Hi, we need a meeting chair on castors, no arms, for training centres and offices that rearrange their rooms several times a day. People up to 110 kg sit down, lean back and scoot about, and nobody will adjust anything or read instructions. The back should give at least 3 degrees when someone leans on it with 300 N, and it has to stand that load 150 mm off centre too. An empty chair must stay where it was left. For floor cleaning, one person lifts each chair and hangs it by its seat on the table, so it has to take table tops up to 40 mm thick. Keep it under 10 kg.

Seat height between 440 and 500 mm in the middle, nothing above 900 mm so the back row sees the screen, and no more than 700 mm of floor each way, however the castors stand. The test house puts 1,600 N on the seat with 560 N on the back, with no permanent set allowed, then runs 100,000 cycles of 1,000 N and 300 N. It lives indoors, on carpet and hard floors, and gets wiped down with ordinary cleaner.

We expect 3,000 a year. Aim for €90 to make, with no more than €40,000 in tools. We have the usual contract-furniture works: woodworking, upholstery, machining, sheet and tube work, welding and assembly. Local suppliers do casting, plastics and foam moulding, heat treatment, plating and painting, and we buy standard hardware.

The designer's answer:

**What the brief comes down to**

Three needs shape the chair: a table top must get under the seat, the back must give without a mechanism, and the test load must leave no set. I measure from the middle of the chair, x forward. The test load acts 7 mm behind the middle. The lean acts square to the back, about 654 mm up.

**Letting the table in**

1. *The frame is open at the rear.* To hang, the chair must rest on the table on both sides of its mass centre, about 28 mm behind the middle.
   - A central column 50 mm thick stops the table edge 25 mm behind the middle, only 3 mm past the mass centre.
   - Four corner legs stop the edge at the rear legs.
   - A C-shaped frame with floor runners does open to the rear. But its front uprights carry the full seat moment over their whole height, and the runners lie beside the sitter's heels.
   - I choose a Z: a tube rises from each rear foot diagonally to the front, turns back under the seat as a rail, and crosses over at the rear. A front leg props each diagonal.

2. *Pads carry the hung chair.* Four ridges under the seat reach 9 mm below the lowest steel between the rails, so the table touches only foam. They bear from 115 mm behind the middle to 80 mm ahead. At their front end the pad is 411 mm up and the diagonal's top 305 mm, which leaves 106 mm for a 40 mm table top.

**A frame that is also the seat's spring**

3. *Main tube: 22.225 × 3 mm, steel S420.* The return bend is the critical place. Its foremost point is 195 mm from the seat load and 336 mm from the line of the lean. Each side takes (1,600 × 195 + 560 × 336)/2 = 250 N·m. With a section modulus of 772 mm³ and 15% more for the curve, that is 372 MPa. S355 would be 5% over its yield. S420 leaves 420/372 = 1.13, but costs more and springs back further in the bender, so the bends are set on trial pieces. A 2.5 mm wall gives 417 MPa, with next to no reserve. A 3.5 mm wall adds 0.4 kg to a chair that is already heavy, so I keep it as a fallback. Aluminium of the same size would sink three times as far.

4. *One radius.* All six bends of the tube, and those of the legs, have a 51 mm centre-line radius. One die serves them all, which suits the cost aim.

5. *Front legs: the same tube with a 2.5 mm wall.* They are less stressed. They meet the diagonals nearly square, on straight tube just behind the return bend. Castors cannot hold the feet together, so the legs work in bending.

6. *Two cross members* of stock flat, 25.4 × 7.9 mm, keep the rails from spreading. They carry the seat and take the back's screws.

**A back that gives by itself**

7. *One flat bar, not two tubes.* Two uprights of the frame tube have a second moment of 17,150 mm⁴ and would hardly move. A 45 × 6.35 mm flat has 960 mm⁴. I estimate 5 degrees at 375 N, so about 4 at 300 N.

8. *Tempered 42CrMo4.* The bar bends most at its rear screw, where I widen it to 58 mm. The test gives 560 × 231/((58 − 10) × 6.35²/6) = 401 MPa, and the countersink adds to it: too much for S355.

**Seat and backrest within the tool budget**

9. *Self-skinning polyurethane foam over stiff cores.* It wipes clean and needs no sewn cover. Injection-moulded shells would need two steel moulds, which would take most or all of the €40,000.

10. *Seat core: flat 9 mm plywood.* The foam makes the dished shape, so no press tool is needed. It also makes up for the rails, which fall 6 degrees to the front. Under even foam the seat would fall 38 mm over its length, and a sitter could slide forward; the rear sinks only about 10 mm under load (estimated). So the foam thickens toward the nose, from 21 to 46 mm in the middle. The empty seat then falls 1 degree, or 6 mm, which the sinking rear takes back. The plywood lies bare on the cross members, so the screws clamp wood to steel.

11. *Back core: 1.9 mm steel S355, rolled, not pressed.* The backrest's upper sides are only 11 to 13 mm thick, too thin to bury plywood. A 300 N lean 150 mm off centre gives 300 × 127.5/(257 × 1.9²/6) = 247 MPa beside the bar, if the core's full height shares the load.

**Castors that wait**

12. Bought twin-wheel castors, 60 mm, braked until someone sits down. Even if the whole test load and the chair stood on two of them, each would carry (1,600 + 100 + 90)/2 = 895 N, against 100 kg (981 N) standing. Rolling with a 110 kg sitter, they carry (110 + 9.2)/4 = 30 kg each on average, of 50; the rear pair's share in a lean is still to be worked out.

**How each piece is made at 3,000 a year**

- Main tube and legs: mandrel bent with straight tails for the clamp, then trimmed and bored. The legs are also notched.
- Cross members: sawn and coped; drilled and tapped after welding, so the holes line up.
- Castor plugs and back bosses: turned from bar, tapped after welding.
- Frame: TIG welded in a jig. The toes of the leg welds are ground and polished, then the frame is chromed.
- Seat core: routed, drilled and rounded in one set-up.
- Back bar: laser cut, edges brushed to R 0.5, bent, drilled and countersunk, tempered, powder coated.
- Back core: laser cut and rolled to a template. The mould draws each wing onto stand-offs, so scatter in rolling does not eat the foam cover.
- Seat and backrest: foamed round their cores in two-part moulds.
- Bought: castors, tee nuts, screws, washers.

**Order of assembly**

1. Weld legs, cross members and castor plugs to the main tube; dress, drill, tap, polish and plate.
2. Drive the tee nuts into the seat core from above and foam the seat.
3. Weld the bosses to the back core and foam the backrest.
4. Screw the seat on from below with four M6 screws.
5. Slide the bar in from the rear, under the frame's rear run, and fix it with two countersunk M8 screws.
6. Screw the backrest on from behind with two M6 screws.
7. Tighten the castor stems with a 13 mm socket and push the castors on.

**Check against the brief**

| Target | Verdict |
| --- | --- |
| 110 kg sitter, leaning with 300 N | Met: about 235 MPa at the return bend, of 420 |
| 1,600 N with 560 N, no set | To be tested. On paper the return bend has 372 MPa, of 420, and the rear cross member an estimated 284 MPa, of 355 |
| 100,000 cycles | To be tested. With about 190 MPa estimated at the leg weld, 2,000,000 × (100/190)³ = 290,000 |
| 300 N, 150 mm off centre | Not shown: 247 MPa in the back core, of 355, but the bar backs only 160 of its 257 mm, and those alone would have 397. Work out the spread before release; if it fails, the bar must reach higher or the core be thicker. The twist adds 45,000 × 3/(45 × 6.35²) = 74 MPa to the tempered bar |
| Back gives 3 degrees | To be tested; about 4 estimated |
| 40 mm table top | Met: 106 mm free |
| Empty chair stays put | Not shown: the brakes must hold with 9.2/4 = 2.3 kg on each castor, which the maker must confirm |
| Carpet and hard floors | Open: the plain PA6 wheels suit carpet; hard floors call for a soft tread, which isn't in the model yet |
| Floor space 700 mm | Met: 606 × 550 mm with castors turned outward |
| Height 900 mm | Met: about 800 mm |
| Seat 440 to 500 mm | Met: 485 mm in the middle |
| Under 10 kg | Not shown: about 9.2 kg, with the foam's density assumed. Agree it with the moulder and weigh a sample |
| €90 and €40,000 of tools | Not costed; quotes for parts and moulds are needed before release. One bending radius, stock flats and unpressed cores serve them |

**Weak spots that remain**

- As welded, the leg joints would last only about 100,000 cycles by the same sum (class 71), so the grinding is not optional.
- 9.2 kg is a lot to lift onto a table. The frame tubes weigh 3.6 kg and the back core about 1.1 kg.
- An empty chair must be lifted, or dragged against its brakes. Whether that suits rooms rearranged several times a day is a question for the buyer, still unanswered.
- Only 4 mm of foam covers the back bosses. If sitters feel them, the core must lie deeper.

**Before the seat mould is ordered**

People must lean back in a sample. The sum for the seat's slope leaves out how far the foam gives, so a sitter may still slide forward. If so, the nose must get thicker still.

design.py (build123d, millimetres) builds the pieces and their assembly, and ends with product, the parts list, where each made piece names the folder of its shop programs. Its other words: bodies: what moves as one, the first standing still; joins: how the copies of a body hold; joints: a tree, each at 0 in the pose drawn; rolls: how it runs on the floor; order: each copy with the way it comes from, and how far; show: about six seconds of the product at work; along: threaded on before the wire is fixed; in_place: wound, tied or threaded where it sits; limbs: a latch, tab or flap that bends as part of its piece; carries: the load of its use; yearly: how many are made in a year; spec: the ratings, loads, sizes and flows of such a product.

FILE: design.py
"""Meeting chair on four castors: a chromed Z frame, a foamed seat, and a foamed backrest on a spring bar. The sitter faces +x."""
from functools import cache
from math import radians, sqrt, tan

from build123d import *


# Frame; the points are those of its left side
TUBE_D, BEND_R = 22.225, 51  # 7/8 inch stock, one die for all bends
TUBE_WALL, LEG_WALL = 3, 2.5  # the main tube is the seat's spring
TAIL = 45  # straight below each foot for the bender's clamp, cut off afterwards
FOOT_X, FOOT_Z, REAR_FOOT_Y, FRONT_FOOT_Y, REAR_KNEE_Z = 250, 75, 163, 222, 106
FRONT_KNEE_Z = 89
RAIL_Z, SEAT_SLOPE = 448, 6
RAIL_APEX, RAIL_CORNER = Vector(302, 211), Vector(-157, 137)  # in the rails' plane: where rail and diagonal would meet, and the rear corner
JOINT_AT, LEG_SHORT = 434, 4  # from the rear knee up the diagonal to the front leg, whose ears end short of the diagonal's axis
PLUG_FLANGE, PLUG_D, PLUG_L, PLUG_CHAMFER, PLUG_SEAT, PLUG_SEAT_DEPTH = 3, 17.4, 10, 0.5, 17.5, 7.5
MEMBER_W, MEMBER_T, MEMBER_INSET = 25.4, 7.938, 4  # 1 x 5/16 inch flat, which ends short of the rails' axes
MEMBERS = {"front": (100, 125), "rear": (-80, 95)}  # a cross member's x and its seat screws' y
M6_HOLE, M8_HOLE, BAR_M = 7, 10, 8
M8_SINK = 2.24 * BAR_M  # head of ISO 10642

# Seat, measured from the rails' plane
SEAT_REAR, SEAT_REAR_HALF, SEAT_FRONT, SEAT_FRONT_HALF, SEAT_CORNER_R = -171, 144, 210, 209, 55
SEAT_ROWS = [(0, 22, 54, 199, -8), (210, 57, 66, 189, -3)]  # middle and side: y, top at the rear, top at the nose, x and z of the lip
NOSE_R, SEAT_EDGE_R, SEAT_GAP, DRAFT = 46, 2, 1, 2
CORE_T, CORE_REAR, CORE_FRONT, CORE_INSET, CORE_CORNER_R, CORE_EDGE_R, CORE_COVER = 9, -133, 184, 30, 25, 4, 10
RIDGES = [(-141, -96), (-64, 84)]  # anti-slip ridges behind and between the cross members, from x to x
RIDGE_Y, RIDGE_W, RIDGE_Z, RIDGE_R, RAMP_L, RAMP_H = 75, 22, -28, 3, 25, 10
KEY_D, KEY_X = 14, (-110, -45, 10, 65)  # holes that feed the ridges through the core
SEAT_M, TEE_H, TEE_FLANGE, TEE_T, TEE_BARREL, TEE_PRONG_L, TEE_PRONG_W, TEE_HOLE = 6, 9, 19, 1.3, 7.7, 6, 4, 8  # tee nut

# Backrest, measured from the middle of its lower front edge
BACK_X, BACK_Z, BACK_LEAN, BACK_R = -175, 505, 10.3, 345
BACK_H, BACK_LOW_HALF, BACK_TOP_HALF, BACK_LOW_RISE, BACK_TOP_DROP, BACK_LOW_R, BACK_TOP_R = 302, 208, 195, 33, 11, 60, 82
# The thickness in the middle leaves cover round the core up to the top edge
BACK_ROWS = [(-30, 28, 42), (42, 25, 25), (114, 22, 12), (186, 22, 11), (258, 22, 11), (330, 16, 11)]  # z, thickness in the middle and at the side
BACK_EDGE_R, BACK_REAR_R, BACK_ROLL_R, BACK_ROLL_FADE, BACK_DRAFT = 2.5, 2, 12, 40, 1
GROOVE_AT, GROOVE_W, GROOVE_DEPTH, GROOVE_TOP = 13, 4, 3, 45  # in the lower rim
SHEET_T, SHEET_DEPTH, SHEET_FLAT, SHEET_R, SHEET_ANGLE, SHEET_TIP = 1.9, 11, 25, 230, 29, 44  # steel core
SHEET_LOW, SHEET_TOP, SHEET_CORNER_R = 30, 287, 80
SHEET_KEYS = [(96, 46, (75, 158, 241)), (150, 40, (96, 158, 220))]  # windows that the foam keys through: way round the wing, diameter, heights
STANDOFF_RUN, STANDOFF_Z, STANDOFF_D, STANDOFF_M = 168, (127, 189), 7, 4  # where the mould holds each wing; they leave dimples in the rear face
BOSS_M, BOSS_D, BOSS_H, BOSS_SPIGOT, BOSS_HOLE = 6, 14, 5, 9.7, 10
WASHER_BORE, WASHER_D, WASHER_T = 6.4, 12, 1.6  # ISO 7089
BAR_W, BAR_T, BAR_X, BAR_R = 45, 6.35, -189, 20
BAR_ROOT_W, BAR_FRONT_W = 58, 30  # under the seat it is widest at the rear screw, where it bends most
BAR_EDGE_R = 0.5  # its cut edges are brushed round, for the hand and the powder coat
BAR_GIVE = 5  # degrees that the backrest tilts under the rated 375 N of leaning
BAR_FRONT, BAR_TOP, BAR_CORNER_R, BAR_PLAY, BAR_CLEAR, BACK_SCREW_Z = 116, 190, 8, 0.5, 1.5, (60, 170)

# Castor, bought; in its own frame it trails toward +x
WHEEL_D, WHEEL_W, WHEEL_PLAY, OFFSET, CAP_D, CAP_T, CAP_DOME = 60, 14, 0.5, 20, 53, 2, 2.5
POST_D, POST_LOW, WEB_W, WEB_R, WEB_LOW, COLLAR_AF, COLLAR_H = 19, 4, 12, 31, -12, 13, 4
STEM_D, STEM_L, PIN_D, PIN_L, AXLE_D, AXLE_L = 10, 15, 10, 24, 8, 34  # standard castor stem M10 x 15
TRAIL = {(-1, -1): 174, (-1, 1): 157, (1, -1): 184, (1, 1): 180}

SEAT = Pos(0, 0, RAIL_Z) * Rot(0, SEAT_SLOPE, 0)
BACK = Pos(BACK_X, 0, BACK_Z) * Rot(0, -BACK_LEAN, 0)
BAR_Z = -TUBE_D / 2 - BAR_CLEAR  # the bar's top face passes under the frame's rear run
BAR_FREE_X = MEMBERS["rear"][0] - MEMBER_W / 2  # where it leaves the rear cross member
CORE_Z = BAR_Z + MEMBER_T  # underside of the seat core
TRIM_Z = FOOT_Z + PLUG_FLANGE  # where the tubes end
AXLE_Z = WHEEL_D / 2 - FOOT_Z
REAR_KNEE = Vector(-FOOT_X, REAR_FOOT_Y, REAR_KNEE_Z)
APEX, CORNER = ((SEAT * Pos(p)).position for p in (RAIL_APEX, RAIL_CORNER))
DIAGONAL, RAIL = (APEX - REAR_KNEE).normalized(), (RAIL_APEX - RAIL_CORNER).normalized()
REACH = 260  # half the size of a cutting body
FLIP = Rot(180, 0, 0)
UP, DOWN = (Align.CENTER, Align.CENTER, Align.MIN), (Align.CENTER, Align.CENTER, Align.MAX)


# Frame

def sided(point, side):
    return Vector(point.X, side * point.Y, point.Z)


def foot(end, side, z=FOOT_Z):
    return Vector(end * FOOT_X, side * (FRONT_FOOT_Y if end > 0 else REAR_FOOT_Y), z)


def rail_y(x):
    return RAIL_CORNER.Y + (x - RAIL_CORNER.X) * RAIL.Y / RAIL.X


def main_points():
    half = [foot(-1, 1, FOOT_Z - TAIL), REAR_KNEE, APEX, CORNER]
    return half + [sided(p, -1) for p in reversed(half)]


def leg_plane(side):
    """A front leg's own frame: the origin at the joint, x down the leg, z down the diagonal."""
    joint = REAR_KNEE + DIAGONAL * JOINT_AT
    along = foot(1, 1, FRONT_KNEE_Z) - joint
    return Plane(sided(joint, side), sided(along - DIAGONAL * along.dot(DIAGONAL), side), sided(-DIAGONAL, side))


def leg_points(side):
    knee, low = (leg_plane(side).to_local_coords(foot(1, side, z)) for z in (FRONT_KNEE_Z, FOOT_Z - TAIL))
    return [knee.normalized() * LEG_SHORT, knee, low]


def bent_tube(points, wall, feet):
    """Bent with its tails; each foot is then cut square and bored for its plug."""
    with BuildPart() as tube:
        with BuildLine():
            FilletPolyline(points, radius=BEND_R)
        with BuildSketch(Plane(points[0], z_dir=points[1] - points[0])):
            Circle(TUBE_D / 2)
            Circle(TUBE_D / 2 - wall, mode=Mode.SUBTRACT)
        sweep()
        with Locations(feet):
            Cylinder(TUBE_D, 2 * TAIL, align=DOWN, mode=Mode.SUBTRACT)
            Cylinder(PLUG_SEAT / 2, PLUG_SEAT_DEPTH, align=UP, mode=Mode.SUBTRACT)
    return tube.part


def make_main_tube():
    return bent_tube(main_points(), TUBE_WALL, [foot(-1, side, TRIM_Z) for side in (-1, 1)])


def make_front_leg(side):
    with BuildPart() as leg:
        add(bent_tube(leg_points(side), LEG_WALL, [leg_plane(side).location.inverse() * Pos(foot(1, side, TRIM_Z))]))
        Hole(TUBE_D / 2)  # saddle for the diagonal
    return leg.part


def make_castor_plug():
    """Its flange bears on the foot's end and its spigot centres it; it is welded round the flange, then tapped M10."""
    with BuildPart() as plug:
        Cylinder(TUBE_D / 2, PLUG_FLANGE, align=UP)
        Cylinder(PLUG_D / 2, PLUG_L, align=UP)
        chamfer(plug.edges().group_by(Axis.Z)[0] + plug.edges().group_by(Axis.Z)[-1], PLUG_CHAMFER)
        Hole(STEM_D / 2)
    return plug.part


def trapezoid(rear, rear_half, front, front_half, radius=0):
    with BuildSketch() as plan:
        Polygon((rear, -rear_half), (front, -front_half), (front, front_half), (rear, rear_half), align=None)
        if radius:
            fillet(plan.vertices(), radius)
    return plan.sketch


def between_rails(rear, front, inset):
    return rear, rail_y(rear) - inset, front, rail_y(front) - inset


def rail_plane(side):
    """Square to a seat rail."""
    return Plane(sided(RAIL_CORNER, side), z_dir=sided(RAIL, side))


def seat_screws(members=MEMBERS):
    return [(MEMBERS[m][0], side * MEMBERS[m][1]) for m in members for side in (-1, 1)]


def bar_screws(members=MEMBERS):
    return [(MEMBERS[m][0], 0) for m in members]


def make_cross_member(which):
    """A flat bar, coped to the rails and welded under them; the seat lies on it, and the back bar is screwed to it."""
    x = MEMBERS[which][0]
    with BuildPart() as member:
        with BuildSketch(Plane.XY.offset(BAR_Z)):
            add(trapezoid(*between_rails(x - MEMBER_W / 2, x + MEMBER_W / 2, MEMBER_INSET)))
        extrude(amount=MEMBER_T)
        with Locations(rail_plane(-1), rail_plane(1)):
            Hole(TUBE_D / 2, 2 * REACH)
        with Locations(seat_screws([which])):
            Hole(M6_HOLE / 2)
        with Locations(bar_screws([which])):
            Hole(BAR_M / 2)  # tapped M8
    return member.part


# Seat

CORE_PLAN = trapezoid(*between_rails(CORE_REAR, CORE_FRONT, CORE_INSET), CORE_CORNER_R)
KEYS = [(x, side * RIDGE_Y) for x in KEY_X for side in (-1, 1)]
CORE_HOLES = [(KEYS, KEY_D), (seat_screws(), TEE_HOLE), (bar_screws(), M8_HOLE)]  # the last clear the bar screws' tips
TEE_PLACES = [Pos(x, y, CORE_Z + CORE_T) for x, y in seat_screws()]


def make_seat_core():
    """It runs on into the seat's nose, where its rounded edge bears the thighs."""
    with BuildPart() as core:
        with BuildSketch(Plane.XY.offset(CORE_Z)):
            add(CORE_PLAN)
        extrude(amount=CORE_T)
        fillet(core.edges().group_by(Axis.Z)[-1], CORE_EDGE_R)
        for places, d in CORE_HOLES:
            with Locations(places):
                Hole(d / 2)
    return core.part


def seat_pins():
    """The mould's lid has two dowels that locate the core, and four screws that hold it and keep the foam out of the tee nuts."""
    with BuildPart() as pins:
        with Locations([(x, y, CORE_Z) for x, y in bar_screws()]):
            Cylinder(M8_HOLE / 2, CORE_T, align=UP)
        with Locations([(x, y, CORE_Z) for x, y in seat_screws()]):
            Cylinder(SEAT_M / 2, CORE_T + TEE_T, align=UP)
            Cylinder(TEE_HOLE / 2, CORE_T + TEE_T - TEE_H, align=UP)
    return pins.part


@cache
def seat_insert():
    """The core with its tee nuts."""
    with BuildPart() as insert:
        add(make_seat_core())
        with Locations(TEE_PLACES):
            add(make_tee_nut())
    return insert.part


@cache
def seat_top():
    """The dished top, the nose that curves down, and the drafted sides."""
    middle, (half, *side) = SEAT_ROWS
    rear, low, lean = SEAT_REAR - 1, -TUBE_D, tan(radians(SEAT_SLOPE))
    with BuildPart() as top:
        for y, rear_z, nose_z, lip_x, _ in ((-half, *side), middle, (half, *side)):
            with BuildSketch(Plane.XZ.offset(-y)) as section:
                Polygon((rear, low), (lip_x - low * lean, low), (lip_x - nose_z * lean, nose_z), (rear, rear_z), align=None)
                fillet(section.vertices().sort_by_distance((lip_x, nose_z))[0], NOSE_R)
        loft()
        with BuildSketch(Plane.XY.offset(low - 1)) as plan:
            add(trapezoid(SEAT_REAR, SEAT_REAR_HALF, SEAT_FRONT, SEAT_FRONT_HALF))
            fillet(plan.vertices().group_by(Axis.X)[0], SEAT_CORNER_R)
        extrude(amount=4 * TUBE_D, taper=DRAFT, mode=Mode.INTERSECT)
        fillet(top.edges(Select.NEW).filter_by(lambda e: e.center().Z > low + 1), SEAT_EDGE_R)
    return top.part


@cache
def seat_room():
    """All that lies under the seat: it follows the rails and their return bends down to the lip, and the core's cover between them."""
    bend_x = RAIL_APEX.X - RAIL.X * BEND_R * tan(radians(DIAGONAL.get_angle(CORNER - APEX) / 2))
    (*_, middle_z), (half, *_, side_z) = SEAT_ROWS
    over, low = TUBE_D / 2 + SEAT_GAP, -2 * TUBE_D
    with BuildPart() as room:
        for y in (-REACH, 0, REACH):
            lip_z = middle_z + (side_z - middle_z) * (y / half) ** 2
            with BuildSketch(Plane.XZ.offset(-y)):
                Polygon((0, low), (REACH, low), (REACH, lip_z), (0, lip_z), align=None)
        loft()
        with BuildSketch(Plane.XZ):
            with Locations((bend_x, -BEND_R)):
                Circle(BEND_R + over)
                Rectangle(2 * REACH, BEND_R + over, align=(Align.MAX, Align.MIN))
        extrude(amount=REACH, both=True)
        with BuildSketch(Plane.XY.offset(CORE_Z)):
            add(CORE_PLAN)
            offset(amount=CORE_COVER)
        extrude(amount=TUBE_D, taper=-DRAFT, mode=Mode.SUBTRACT)
    return room.part


def ridge(rear, front):
    """It bears on a table top when the chair is hung up, and keeps the steel off it; the table's edge rides down its ramp."""
    with BuildPart() as pad:
        with BuildSketch(Plane.XY.offset(CORE_Z)):
            with Locations(((rear + front) / 2, 0)):
                RectangleRounded(front - rear, RIDGE_W, 2 * RIDGE_R)
        extrude(amount=RIDGE_Z - CORE_Z, taper=DRAFT)
        split(bisect_by=Plane((rear + RAMP_L, 0, RIDGE_Z), z_dir=(RAMP_H, 0, RAMP_L)))
        fillet(pad.edges().filter_by(lambda e: e.bounding_box().max.Z < RIDGE_Z + RAMP_H), RIDGE_R)
    return pad.part


@cache
def seat_ridges():
    return [Pos(0, side * RIDGE_Y) * ridge(*ends) for ends in RIDGES for side in (-1, 1)]


def make_seat():
    with BuildPart() as seat:
        add(seat_top())
        add(seat_room(), mode=Mode.SUBTRACT)
        add(seat_ridges())
        add([seat_insert(), seat_pins()], mode=Mode.SUBTRACT)
    return max(seat.solids(), key=lambda solid: solid.volume)  # no foam gets round the nuts' barrels


# Back

SHEET_ARC = radians(SHEET_ANGLE) * (SHEET_R - SHEET_T / 2)
SHEET_HALF = SHEET_FLAT + SHEET_ARC + SHEET_TIP
BAR_SCREW_PLACES = [Pos(x, y, BAR_Z - BAR_T) * FLIP for x, y in bar_screws()]


def on_sheet(z, rise=0):
    """A place on the middle of the back core's rear face, looking forward."""
    return Pos(rise - SHEET_DEPTH, 0, z) * Rot(0, 90, 0)


def bar_points():
    """The bar's front face, in the seat's frame: its front end, the bend behind the seat, the kink under the backrest, its top."""
    top = (SEAT.inverse() * BACK * on_sheet(BAR_TOP)).position
    kink = top.Z - (BAR_X - top.X) / tan(radians(SEAT_SLOPE + BACK_LEAN))
    return [Vector(BAR_FRONT, BAR_Z), Vector(BAR_X, BAR_Z), Vector(BAR_X, kink), Vector(top.X, top.Z)]


def bar_plan(end):
    """The bar's outline, from its front end back to x = end."""
    half = [(BAR_FRONT, BAR_FRONT_W / 2), (MEMBERS["rear"][0], BAR_ROOT_W / 2), (RAIL_CORNER.X, BAR_W / 2), (end, BAR_W / 2)]
    with BuildSketch() as plan:
        Polygon(half + [(x, -y) for x, y in reversed(half)], align=None)
        fillet(plan.vertices().group_by(Axis.X)[0] + plan.vertices().group_by(Axis.X)[-1], BAR_CORNER_R)
    return plan.sketch


def make_back_bar():
    """A leaf spring that gives as the sitter leans back."""
    with BuildPart() as bar:
        with BuildSketch(Plane.XZ):
            with BuildLine():
                FilletPolyline(bar_points(), radius=[BAR_R, BAR_R + BAR_T])
                offset(amount=BAR_T, side=Side.LEFT)
            make_face()
        extrude(amount=BAR_W, both=True)
        extrude(bar_plan(-2 * REACH), amount=REACH, both=True, mode=Mode.INTERSECT)
        fillet(bar.edges().filter_by(lambda e: abs(e.length - BAR_T) < 0.01).sort_by(Axis.Z)[-2:], BAR_CORNER_R)
        fillet(bar.edges().filter_by(Axis.Y, reverse=True).filter_by(lambda e: abs(e.length - BAR_T) > 0.01), BAR_EDGE_R)
        with Locations(BAR_SCREW_PLACES):
            CounterSinkHole(M8_HOLE / 2, M8_SINK / 2, 2 * BAR_T, 90)
        with Locations([SEAT.inverse() * BACK * on_sheet(z) for z in BACK_SCREW_Z]):
            Hole(M6_HOLE / 2, 2 * BAR_T)
    return bar.part


def on_wing(run, z):
    """A place on the left wing's rear face, run from the core's middle as measured round the wing; it looks forward."""
    rolled = min(run - SHEET_FLAT, SHEET_ARC)
    turn = Rot(0, 0, -SHEET_ANGLE * rolled / SHEET_ARC)
    return Pos(SHEET_R - SHEET_DEPTH, SHEET_FLAT, z) * turn * Pos(-SHEET_R, run - SHEET_FLAT - rolled) * Rot(0, 90, 0)


STANDOFFS = [on_wing(STANDOFF_RUN, z) for z in STANDOFF_Z]


def make_back_core():
    """Flat in the middle, where it lies on the bar; two wings with straight tips are rolled forward, and reach into the backrest's rim."""
    with BuildPart() as core:
        with BuildSketch():
            with BuildLine():
                Line((-SHEET_DEPTH, 0), (-SHEET_DEPTH, SHEET_FLAT))
                wing = JernArc((-SHEET_DEPTH, SHEET_FLAT), (0, 1), SHEET_R, -SHEET_ANGLE)
                PolarLine(wing @ 1, 2 * SHEET_TIP, direction=wing % 1)
                offset(amount=SHEET_T, side=Side.RIGHT)
            make_face()
        extrude(amount=BACK_H, dir=(0, 0, 1))
        with BuildSketch(on_wing(SHEET_HALF, (SHEET_LOW + SHEET_TOP) / 2)):
            RectangleRounded(SHEET_TOP - SHEET_LOW, 2 * REACH, SHEET_CORNER_R, align=(Align.CENTER, Align.MAX))
        extrude(amount=REACH, both=True, mode=Mode.INTERSECT)
        for run, d, heights in SHEET_KEYS:
            with Locations([on_wing(run, z) for z in heights]):
                Hole(d / 2, 3 * SHEET_T)
        with Locations(STANDOFFS):
            Hole(STANDOFF_M / 2, 3 * SHEET_T)  # tapped M4
        mirror(about=Plane.XZ)
        with Locations([on_sheet(z) for z in BACK_SCREW_Z]):
            Hole(BOSS_HOLE / 2, 3 * SHEET_T)
    return core.part


def make_back_boss():
    """Welded on the back core's front face, where its spigot centres it, and tapped M6."""
    with BuildPart() as boss:
        Cylinder(BOSS_D / 2, BOSS_H, align=UP)
        Cylinder(BOSS_SPIGOT / 2, SHEET_T, align=DOWN)
        Hole(BOSS_M / 2)
    return boss.part


def back_pins():
    """The mould's lid has two screws that hold the core and keep the foam out of the bosses, and four stand-offs.
    A screw through each draws the wing onto it, whether that was rolled too flat or too tight, and ends flush with the steel."""
    with BuildPart() as pins:
        with BuildSketch(*STANDOFFS):
            Circle(STANDOFF_D / 2)
        extrude(amount=-SHEET_DEPTH, taper=-SHEET_ANGLE - DRAFT)
        with Locations(STANDOFFS):
            Cylinder(STANDOFF_M / 2, SHEET_T, align=UP)
        mirror(about=Plane.XZ)
        with Locations([on_sheet(z) for z in BACK_SCREW_Z]):
            Cylinder(BOSS_M / 2, SHEET_T + BOSS_H, align=UP)
    return pins.part


@cache
def back_insert():
    """The core with its bosses."""
    with BuildPart() as insert:
        add(make_back_core())
        with Locations([on_sheet(z, SHEET_T) for z in BACK_SCREW_Z]):
            add(make_back_boss())
    return insert.part


def back_outline(grow=0, flare=0):
    """The backrest seen from the front; flare widens it toward the top."""
    low_y, low_z = BACK_LOW_HALF + grow, BACK_LOW_RISE - grow
    top_y, top_z = BACK_TOP_HALF + grow + flare, BACK_H - BACK_TOP_DROP + grow + flare
    with BuildSketch() as outline:
        with BuildLine():
            ThreePointArc((-low_y, low_z), (0, -grow), (low_y, low_z))
            ThreePointArc((-top_y, top_z), (0, top_z + BACK_TOP_DROP), (top_y, top_z))
            for side in (-1, 1):
                Line((side * low_y, low_z), (side * top_y, top_z))
        make_face()
        fillet(outline.vertices().group_by(Axis.Y)[-1], BACK_TOP_R + grow)
        fillet(outline.vertices().group_by(Axis.Y)[0], BACK_LOW_R + grow)
    return Plane.YZ.offset(-BACK_ROWS[0][2]) * outline.sketch


def before_back(depth=0):
    """All that lies before the backrest's front face, moved back by depth."""
    return Solid.make_cylinder(BACK_R + depth, 2 * BACK_H, Plane((BACK_R, 0, -BACK_H / 2)))


def behind_back(shift=0):
    """All that lies behind the backrest's rear face, moved forward by shift."""
    with BuildPart() as behind:
        for z, middle, side in BACK_ROWS:
            sag = BACK_R - sqrt(BACK_R**2 - BACK_LOW_HALF**2) - side + middle
            radius = (BACK_LOW_HALF**2 + sag**2) / (2 * sag)
            tip = shift - middle + radius - sqrt(radius**2 - REACH**2)
            with BuildSketch(Plane.XY.offset(z)):
                with BuildLine():
                    ThreePointArc((tip, -REACH), (shift - middle, 0), (tip, REACH))
                    Polyline((tip, REACH), (-REACH, REACH), (-REACH, -REACH), (tip, -REACH))
                make_face()
        loft()
    return behind.part

@cache
def back_body():
    """The backrest's outer form: hollow in front, thin at the top, thick, grooved and well rounded at the lower edge."""
    with BuildPart() as groove:
        add(before_back(GROOVE_AT + GROOVE_W))
        add(before_back(GROOVE_AT), mode=Mode.SUBTRACT)
        split(bisect_by=Plane.XY.offset(GROOVE_TOP), keep=Keep.BOTTOM)
        extrude(back_outline(-GROOVE_DEPTH), amount=REACH, taper=BACK_DRAFT, mode=Mode.SUBTRACT)
    with BuildPart() as back:
        extrude(back_outline(1, BACK_ROLL_FADE), amount=REACH, taper=BACK_DRAFT)
        add(before_back(), mode=Mode.SUBTRACT)
        fillet(back.edges(Select.NEW), BACK_ROLL_R)
        extrude(back_outline(), amount=REACH, taper=BACK_DRAFT, mode=Mode.INTERSECT)
        fillet(back.edges(Select.NEW), BACK_EDGE_R)
        add(behind_back(), mode=Mode.SUBTRACT)
        fillet(back.edges(Select.NEW), BACK_REAR_R)
        add(groove.part, mode=Mode.SUBTRACT)
    return back.part

def bar_channel():
    # The bar lies sunk in the backrest's rear face
    with BuildPart() as channel:
        with BuildSketch(Plane.YZ.offset(-SHEET_DEPTH)):
            RectangleRounded(BAR_W + 2 * BAR_PLAY, 2 * (BAR_TOP + BAR_PLAY), BAR_CORNER_R)
        extrude(amount=-2 * SHEET_DEPTH, taper=-DRAFT)
    return channel.part


def make_backrest():
    with BuildPart() as backrest:
        add(back_body())
        add(bar_channel(), mode=Mode.SUBTRACT)
        add([back_insert(), back_pins()], mode=Mode.SUBTRACT)
    return max(backrest.solids(), key=lambda solid: solid.volume)  # no foam gets round the bosses' spigots


# Bought parts

def make_tee_nut():
    """Its four prongs are driven into the plywood and keep it from turning."""
    r = TEE_FLANGE / 2
    with BuildPart() as nut:
        Cylinder(r, TEE_T, align=UP)
        with Locations((0, 0, TEE_T)):
            Cylinder(TEE_BARREL / 2, TEE_H, align=DOWN)
        with BuildSketch():  # where the prongs were cut out of the flange
            with PolarLocations(0, 4):
                Polygon((r - TEE_PRONG_W, 0), (r + 1.5, 0), (r, TEE_PRONG_L), align=None)
        extrude(amount=TEE_T, mode=Mode.SUBTRACT)
        with BuildSketch(*[Plane.XZ.rotated((0, 0, angle)) for angle in range(0, 360, 90)]):
            Polygon((r - TEE_PRONG_W, 0), (r - 0.8, -TEE_PRONG_L), (r - 0.3, 0), (r - 0.3, TEE_T), (r - TEE_PRONG_W, TEE_T), align=None)
        extrude(amount=TEE_T)
        Hole(SEAT_M / 2)
    return nut.part


def make_washer():
    with BuildPart() as washer:
        Cylinder(WASHER_D / 2, WASHER_T, align=UP)
        Hole(WASHER_BORE / 2)
    return washer.part


def make_button_screw(d, length, key=4):
    """ISO 7380."""
    head_r, head_h = 0.875 * d, 0.55 * d
    with BuildPart() as screw:
        with BuildSketch(Plane.XZ):
            with BuildLine():
                Polyline((0.4 * d, head_h), (0, head_h), (0, -length), (d / 2 - 0.6, -length), (d / 2, 0.6 - length), (d / 2, 0), (head_r, 0), (head_r, 0.08 * d))
                RadiusArc((head_r, 0.08 * d), (0.4 * d, head_h), -d)
            make_face()
        revolve(axis=Axis.Z)
        with BuildSketch(Plane.XY.offset(head_h)):
            RegularPolygon(key / 2, 6, major_radius=False)
        extrude(amount=-0.35 * d, mode=Mode.SUBTRACT)
    return screw.part


def make_bar_screw(length, key=5):
    """ISO 10642, M8."""
    with BuildPart() as screw:
        Cylinder(BAR_M / 2, length, align=DOWN)
        chamfer(screw.edges().sort_by(Axis.Z)[0], 0.8)
        Cone(BAR_M / 2, M8_SINK / 2, (M8_SINK - BAR_M) / 2, align=DOWN)
        with BuildSketch():
            RegularPolygon(key / 2, 6, major_radius=False)
        extrude(amount=-0.4 * BAR_M, mode=Mode.SUBTRACT)
    return screw.part


def make_castor_stem():
    # The grip ring that holds the castor on the pin is left out
    with BuildPart() as stem:
        Cylinder(STEM_D / 2, STEM_L, align=UP)
        chamfer(stem.edges().sort_by(Axis.Z)[-1], 1)
        with BuildSketch():
            RegularPolygon(COLLAR_AF / 2, 6, major_radius=False)
        extrude(amount=-COLLAR_H)
        Cylinder(PIN_D / 2 - 0.05, PIN_L, align=DOWN)
    return stem.part


def on_axle(side, out=0):
    """A wheel's place in its castor; z points outward."""
    return Pos(OFFSET, side * (WEB_W / 2 + WHEEL_PLAY + out), AXLE_Z) * Rot(-90 * side, 0, 0)


def make_castor_body():
    # Its brake, which a sitter's weight releases, lies inside and is left out
    with BuildPart() as body:
        with Locations((0, 0, -COLLAR_H)):
            Cylinder(POST_D / 2, -COLLAR_H - AXLE_Z - POST_LOW, align=DOWN)
        fillet(body.edges().sort_by(Axis.Z)[-1], 1)
        with Locations([on_axle(side, -WHEEL_PLAY) for side in (-1, 1)]):
            Cylinder(WHEEL_D / 2 + WHEEL_PLAY, WHEEL_W, align=UP, mode=Mode.SUBTRACT)
        with BuildSketch(Plane.XZ.shift_origin((OFFSET, 0, AXLE_Z))):  # the narrow web between the wheels
            Circle(WEB_R)
            with Locations((-OFFSET, WEB_LOW)):
                Rectangle(WHEEL_D, WHEEL_D, align=(Align.MIN, Align.MIN), mode=Mode.INTERSECT)
                Rectangle(POST_D + 1, POST_LOW - WEB_LOW, align=(Align.CENTER, Align.MIN))
            Circle(AXLE_D + 2)
        extrude(amount=WEB_W / 2, both=True)
        with Locations((OFFSET, 0, AXLE_Z)):
            Cylinder(AXLE_D / 2 - 0.1, AXLE_L, rotation=(90, 0, 0))
        Cylinder(PIN_D / 2, PIN_L + 0.5, align=DOWN, mode=Mode.SUBTRACT)
    return body.part


def make_castor_wheel():
    # Drawn solid; the bought wheel is ribbed under its cap and snaps on the axle
    with BuildPart() as wheel:
        Cylinder(WHEEL_D / 2, WHEEL_W, align=UP)
        chamfer(wheel.edges().sort_by(Axis.Z)[-1], 2.5, 1.5)
        fillet(wheel.edges().sort_by(Axis.Z)[0], 1)
        with Locations((0, 0, WHEEL_W)):
            CounterBoreHole(AXLE_D / 2, CAP_D / 2, CAP_T)
    return wheel.part


def make_castor_cap():
    with BuildPart() as cap:
        with BuildSketch(Plane.XZ):
            with BuildLine():
                Polyline((0, CAP_DOME), (0, -CAP_T), (CAP_D / 2, -CAP_T), (CAP_D / 2, 0))
                TangentArc((0, CAP_DOME), (CAP_D / 2, 0), tangent=(1, 0))
            make_face()
        revolve(axis=Axis.Z)
    return cap.part


CASTORS = [Pos(foot(*corner)) * Rot(0, 0, angle) for corner, angle in TRAIL.items()]

if __name__ == "__main__":
    plug, boss, tee_nut, washer = make_castor_plug(), make_back_boss(), make_tee_nut(), make_washer()
    seat_screw, bar_screw, back_screw = make_button_screw(SEAT_M, 16), make_bar_screw(16), make_button_screw(BOSS_M, 14)
    stem, body, wheel, cap = make_castor_stem(), make_castor_body(), make_castor_wheel(), make_castor_cap()
    assembly = Compound(children=[
        Location() * make_main_tube(),  # Main tube-1
        leg_plane(1).location * make_front_leg(1),  # Left front leg-1
        leg_plane(-1).location * make_front_leg(-1),  # Right front leg-1
        *[place * plug for place in CASTORS],  # Castor plug
        SEAT * make_cross_member("front"),  # Front cross member-1
        SEAT * make_cross_member("rear"),  # Rear cross member-1
        SEAT * make_seat_core(),  # Seat core-1
        SEAT * make_seat(),  # Seat-1
        *[SEAT * place * tee_nut for place in TEE_PLACES],  # Tee nut M6
        *[SEAT * Pos(x, y, BAR_Z) * FLIP * seat_screw for x, y in seat_screws()],  # Seat screw
        *[SEAT * place * bar_screw for place in BAR_SCREW_PLACES],  # Bar screw
        SEAT * make_back_bar(),  # Back bar-1
        BACK * make_back_core(),  # Back core-1
        BACK * make_backrest(),  # Backrest-1
        *[BACK * on_sheet(z, SHEET_T) * boss for z in BACK_SCREW_Z],  # Back boss
        *[BACK * on_sheet(z, -BAR_T) * FLIP * washer for z in BACK_SCREW_Z],  # Back washer
        *[BACK * on_sheet(z, -BAR_T - WASHER_T) * FLIP * back_screw for z in BACK_SCREW_Z],  # Back screw
        *[place * stem for place in CASTORS],  # Castor stem
        *[place * body for place in CASTORS],  # Castor body
        *[place * on_axle(side) * wheel for place in CASTORS for side in (-1, 1)],  # Castor wheel
        *[place * on_axle(side, WHEEL_W) * cap for place in CASTORS for side in (-1, 1)],  # Castor cap
    ])


def copies(name, count):
    return [f"{name}-{k + 1}" for k in range(count)]


def made(name, material, finish, **more):
    return {name: {"folder": name.lower().replace(" ", "_"), "material": material, "finish": finish, **more}}


def tapped(d, pitch, start, end):
    return [{"male": False, "d": d, "pitch": pitch, "from": start, "to": end}]


STEEL = "structural steel S355"
TUBE_STEEL = "structural steel S420"  # the return bends need more than S355 in the test
CASTOR = "twin-wheel castor 60, unhooded, chromed, braked until sat on, on a grip-ring stem M10 x 15, 50 kg rolling, 100 kg standing"
WHEELS = [(k // 2 + 1, k + 1, (CASTORS[k // 2] * on_axle(2 * (k % 2) - 1))) for k in range(8)]  # castor, wheel, place
TEE_NUTS = copies("Tee nut M6", 4)
MEMBER_THREADS = {which: tapped(BAR_M, 1.25, [x, 0, BAR_Z], [x, 0, CORE_Z]) for which, (x, _) in MEMBERS.items()}
OFF_SEAT, OFF_BACK = Plane(SEAT).z_dir, Plane(BACK).x_dir


def swivel(angle):
    return {f"swivel {k + 1}": angle - trail for k, trail in enumerate(TRAIL.values())}


product = {
    "name": "Castor chair",
    "yearly": 3000,
    "pieces": {
        **made("Main tube", TUBE_STEEL, "chrome"),
        **made("Left front leg", TUBE_STEEL, "chrome"),
        **made("Right front leg", TUBE_STEEL, "chrome"),
        **made("Front cross member", STEEL, "chrome", threads=MEMBER_THREADS["front"]),
        **made("Rear cross member", STEEL, "chrome", threads=MEMBER_THREADS["rear"]),
        **made("Castor plug", STEEL, "chrome", threads=tapped(STEM_D, 1.5, [0, 0, 0], [0, 0, PLUG_L])),
        **made("Seat core", "plywood", "beech"),
        **made("Seat", "foam", "#2c2c2e plastic"),  # seat and backrest: self-skinning polyurethane, which needs no cover
        **made("Back bar", "alloy steel 42CrMo4", "black paint"),
        **made("Back core", STEEL, "steel"),
        **made("Back boss", STEEL, "steel", threads=tapped(BOSS_M, 1, [0, 0, -SHEET_T], [0, 0, BOSS_H])),
        **made("Backrest", "foam", "#2c3238 plastic"),
        "Tee nut M6": {"bought": "tee nut M6 x 9, four prongs, steel", "material": "mild steel", "finish": "zinc steel", "grams": 3.8,
                       "threads": tapped(SEAT_M, 1, [0, 0, TEE_T - TEE_H], [0, 0, TEE_T])},
        "Seat screw": {"bought": "ISO7380 M6x16"},
        "Bar screw": {"bought": "ISO10642 M8x16"},
        "Back screw": {"bought": "ISO7380 M6x14", "finish": "blackened steel"},
        "Back washer": {"bought": "ISO7089 M6", "finish": "blackened steel"},
        "Castor stem": {"bought": CASTOR, "material": "steel", "finish": "zinc steel", "grams": 26, "threads": [{"male": True, "d": STEM_D, "pitch": 1.5, "from": [0, 0, 0], "to": [0, 0, STEM_L]}]},
        "Castor body": {"bought": CASTOR, "material": "zinc", "finish": "chrome", "grams": 75},
        "Castor wheel": {"bought": CASTOR, "material": "PA6", "finish": "black plastic", "grams": 20},
        "Castor cap": {"bought": CASTOR, "material": "ABS", "finish": "chrome", "grams": 4},
    },
    "bodies": {
        "frame": ["Main tube-1"],
        **{f"castor {k}": [f"Castor body-{k}"] for k in range(1, 5)},
        **{f"wheel {k}": [f"Castor wheel-{k}", f"Castor cap-{k}"] for _, k, _ in WHEELS},
    },
    "joins": [
        # TIG, in a jig; the toes of the legs' welds are ground smooth and polished before plating, against fatigue
        *[[f"{name}-1", "Main tube-1", "weld"] for name in ("Left front leg", "Right front leg", "Front cross member", "Rear cross member")],
        *[[plug, tube, "weld"] for plug, tube in zip(copies("Castor plug", 4), ("Main tube-1", "Main tube-1", "Right front leg-1", "Left front leg-1"))],
        *[[boss, "Back core-1", "weld"] for boss in copies("Back boss", 2)],
        *[["Seat-1", insert, "overmould"] for insert in ["Seat core-1", *TEE_NUTS]],
        *[["Backrest-1", insert, "overmould"] for insert in ["Back core-1", *copies("Back boss", 2)]],
    ],
    "joints": [
        *[{"name": f"swivel {k + 1}", "type": "hinge", "on": "frame", "moves": f"castor {k + 1}", "at": place.position, "axis": [0, 0, 1]} for k, place in enumerate(CASTORS)],
        *[{"name": f"spin {k}", "type": "hinge", "on": f"castor {c}", "moves": f"wheel {k}", "at": place.position, "axis": Plane(place).z_dir} for c, k, place in WHEELS],
    ],
    # The bar bends along its whole length, not about one line, and has no stop; the frame's own springing, about 10 mm under a sitter, is left out
    "limbs": [{"name": "lean", "of": "Back bar-1", "box": [[-REACH, -BAR_W, BAR_Z - 2 * BAR_T], [BAR_FREE_X, BAR_W, REACH]], "at": (SEAT * Pos(BAR_FREE_X, 0, BAR_Z - BAR_T / 2)).position,
               "axis": [0, -1, 0], "range": [0, BAR_GIVE], "with": ["Back core-1", "Backrest-1", *[c for part in ("boss", "washer", "screw") for c in copies(f"Back {part}", 2)]]}],
    "rolls": {"along": [1, 0, 0], "wheels": [[f"spin {k}", f"Castor wheel-{k}"] for _, k, _ in WHEELS]},
    "order": [
        {"put": ["Main tube-1"]},
        *[{"put": [f"{name} front leg-1"], "from": leg_plane(side).x_dir, "travel": 30} for name, side in (("Left", 1), ("Right", -1))],
        {"put": ["Front cross member-1", "Rear cross member-1"], "from": -OFF_SEAT, "travel": 20},
        {"put": copies("Castor plug", 4), "from": [0, 0, -1], "travel": 20},
        {"group": "seat", "steps": [
            {"put": ["Seat core-1"]},
            {"put": TEE_NUTS, "from": OFF_SEAT, "travel": 20},
            {"put": ["Seat-1"], "in_place": "poured"}]},
        {"put": ["@seat"], "from": OFF_SEAT, "travel": 80},
        {"put": copies("Seat screw", 4), "from": -OFF_SEAT, "travel": 25},
        {"put": ["Back bar-1"], "from": -Plane(SEAT).x_dir, "travel": 320},
        {"put": copies("Bar screw", 2), "from": -OFF_SEAT, "travel": 30},
        {"group": "back", "steps": [
            {"put": ["Back core-1"]},
            {"put": copies("Back boss", 2), "from": OFF_BACK, "travel": 10},
            {"put": ["Backrest-1"], "in_place": "poured"}]},
        {"put": ["@back"], "from": OFF_BACK, "travel": 60},
        {"put": copies("Back washer", 2), "from": -OFF_BACK, "travel": 10},
        {"put": copies("Back screw", 2), "from": -OFF_BACK, "travel": 20},
        # The bare stems are tightened with a 13 mm socket; then each castor is pushed on until the stem's ring snaps in
        {"put": copies("Castor stem", 4), "from": [0, 0, -1], "travel": 25},
        *[{"put": [f"Castor body-{k}", *[f"Castor {part}-{2 * k - n}" for part in ("wheel", "cap") for n in (0, 1)]], "from": [0, 0, -1], "travel": 25} for k in range(1, 5)],
    ],
    "show": [
        {"move": swivel(180), "seconds": 0.5},
        {"move": {"roll": 400}, "seconds": 1.5},
        {"move": {"lean": BAR_GIVE}, "seconds": 0.7},
        {"move": {"lean": 0}, "seconds": 0.7},
        {"move": swivel(360), "seconds": 1.2},
        {"move": {"roll": 0}, "seconds": 1.5},
    ],
    "carries": [{"on": ["Seat-1"], "newtons": 1100}],
    "spec": {"size": [560, 480, 800], "loads": [{"on": "Backrest-1", "newtons": 375, "way": -OFF_BACK, "at": (BACK * Pos(0, 0, BACK_H / 2)).position}]},
}
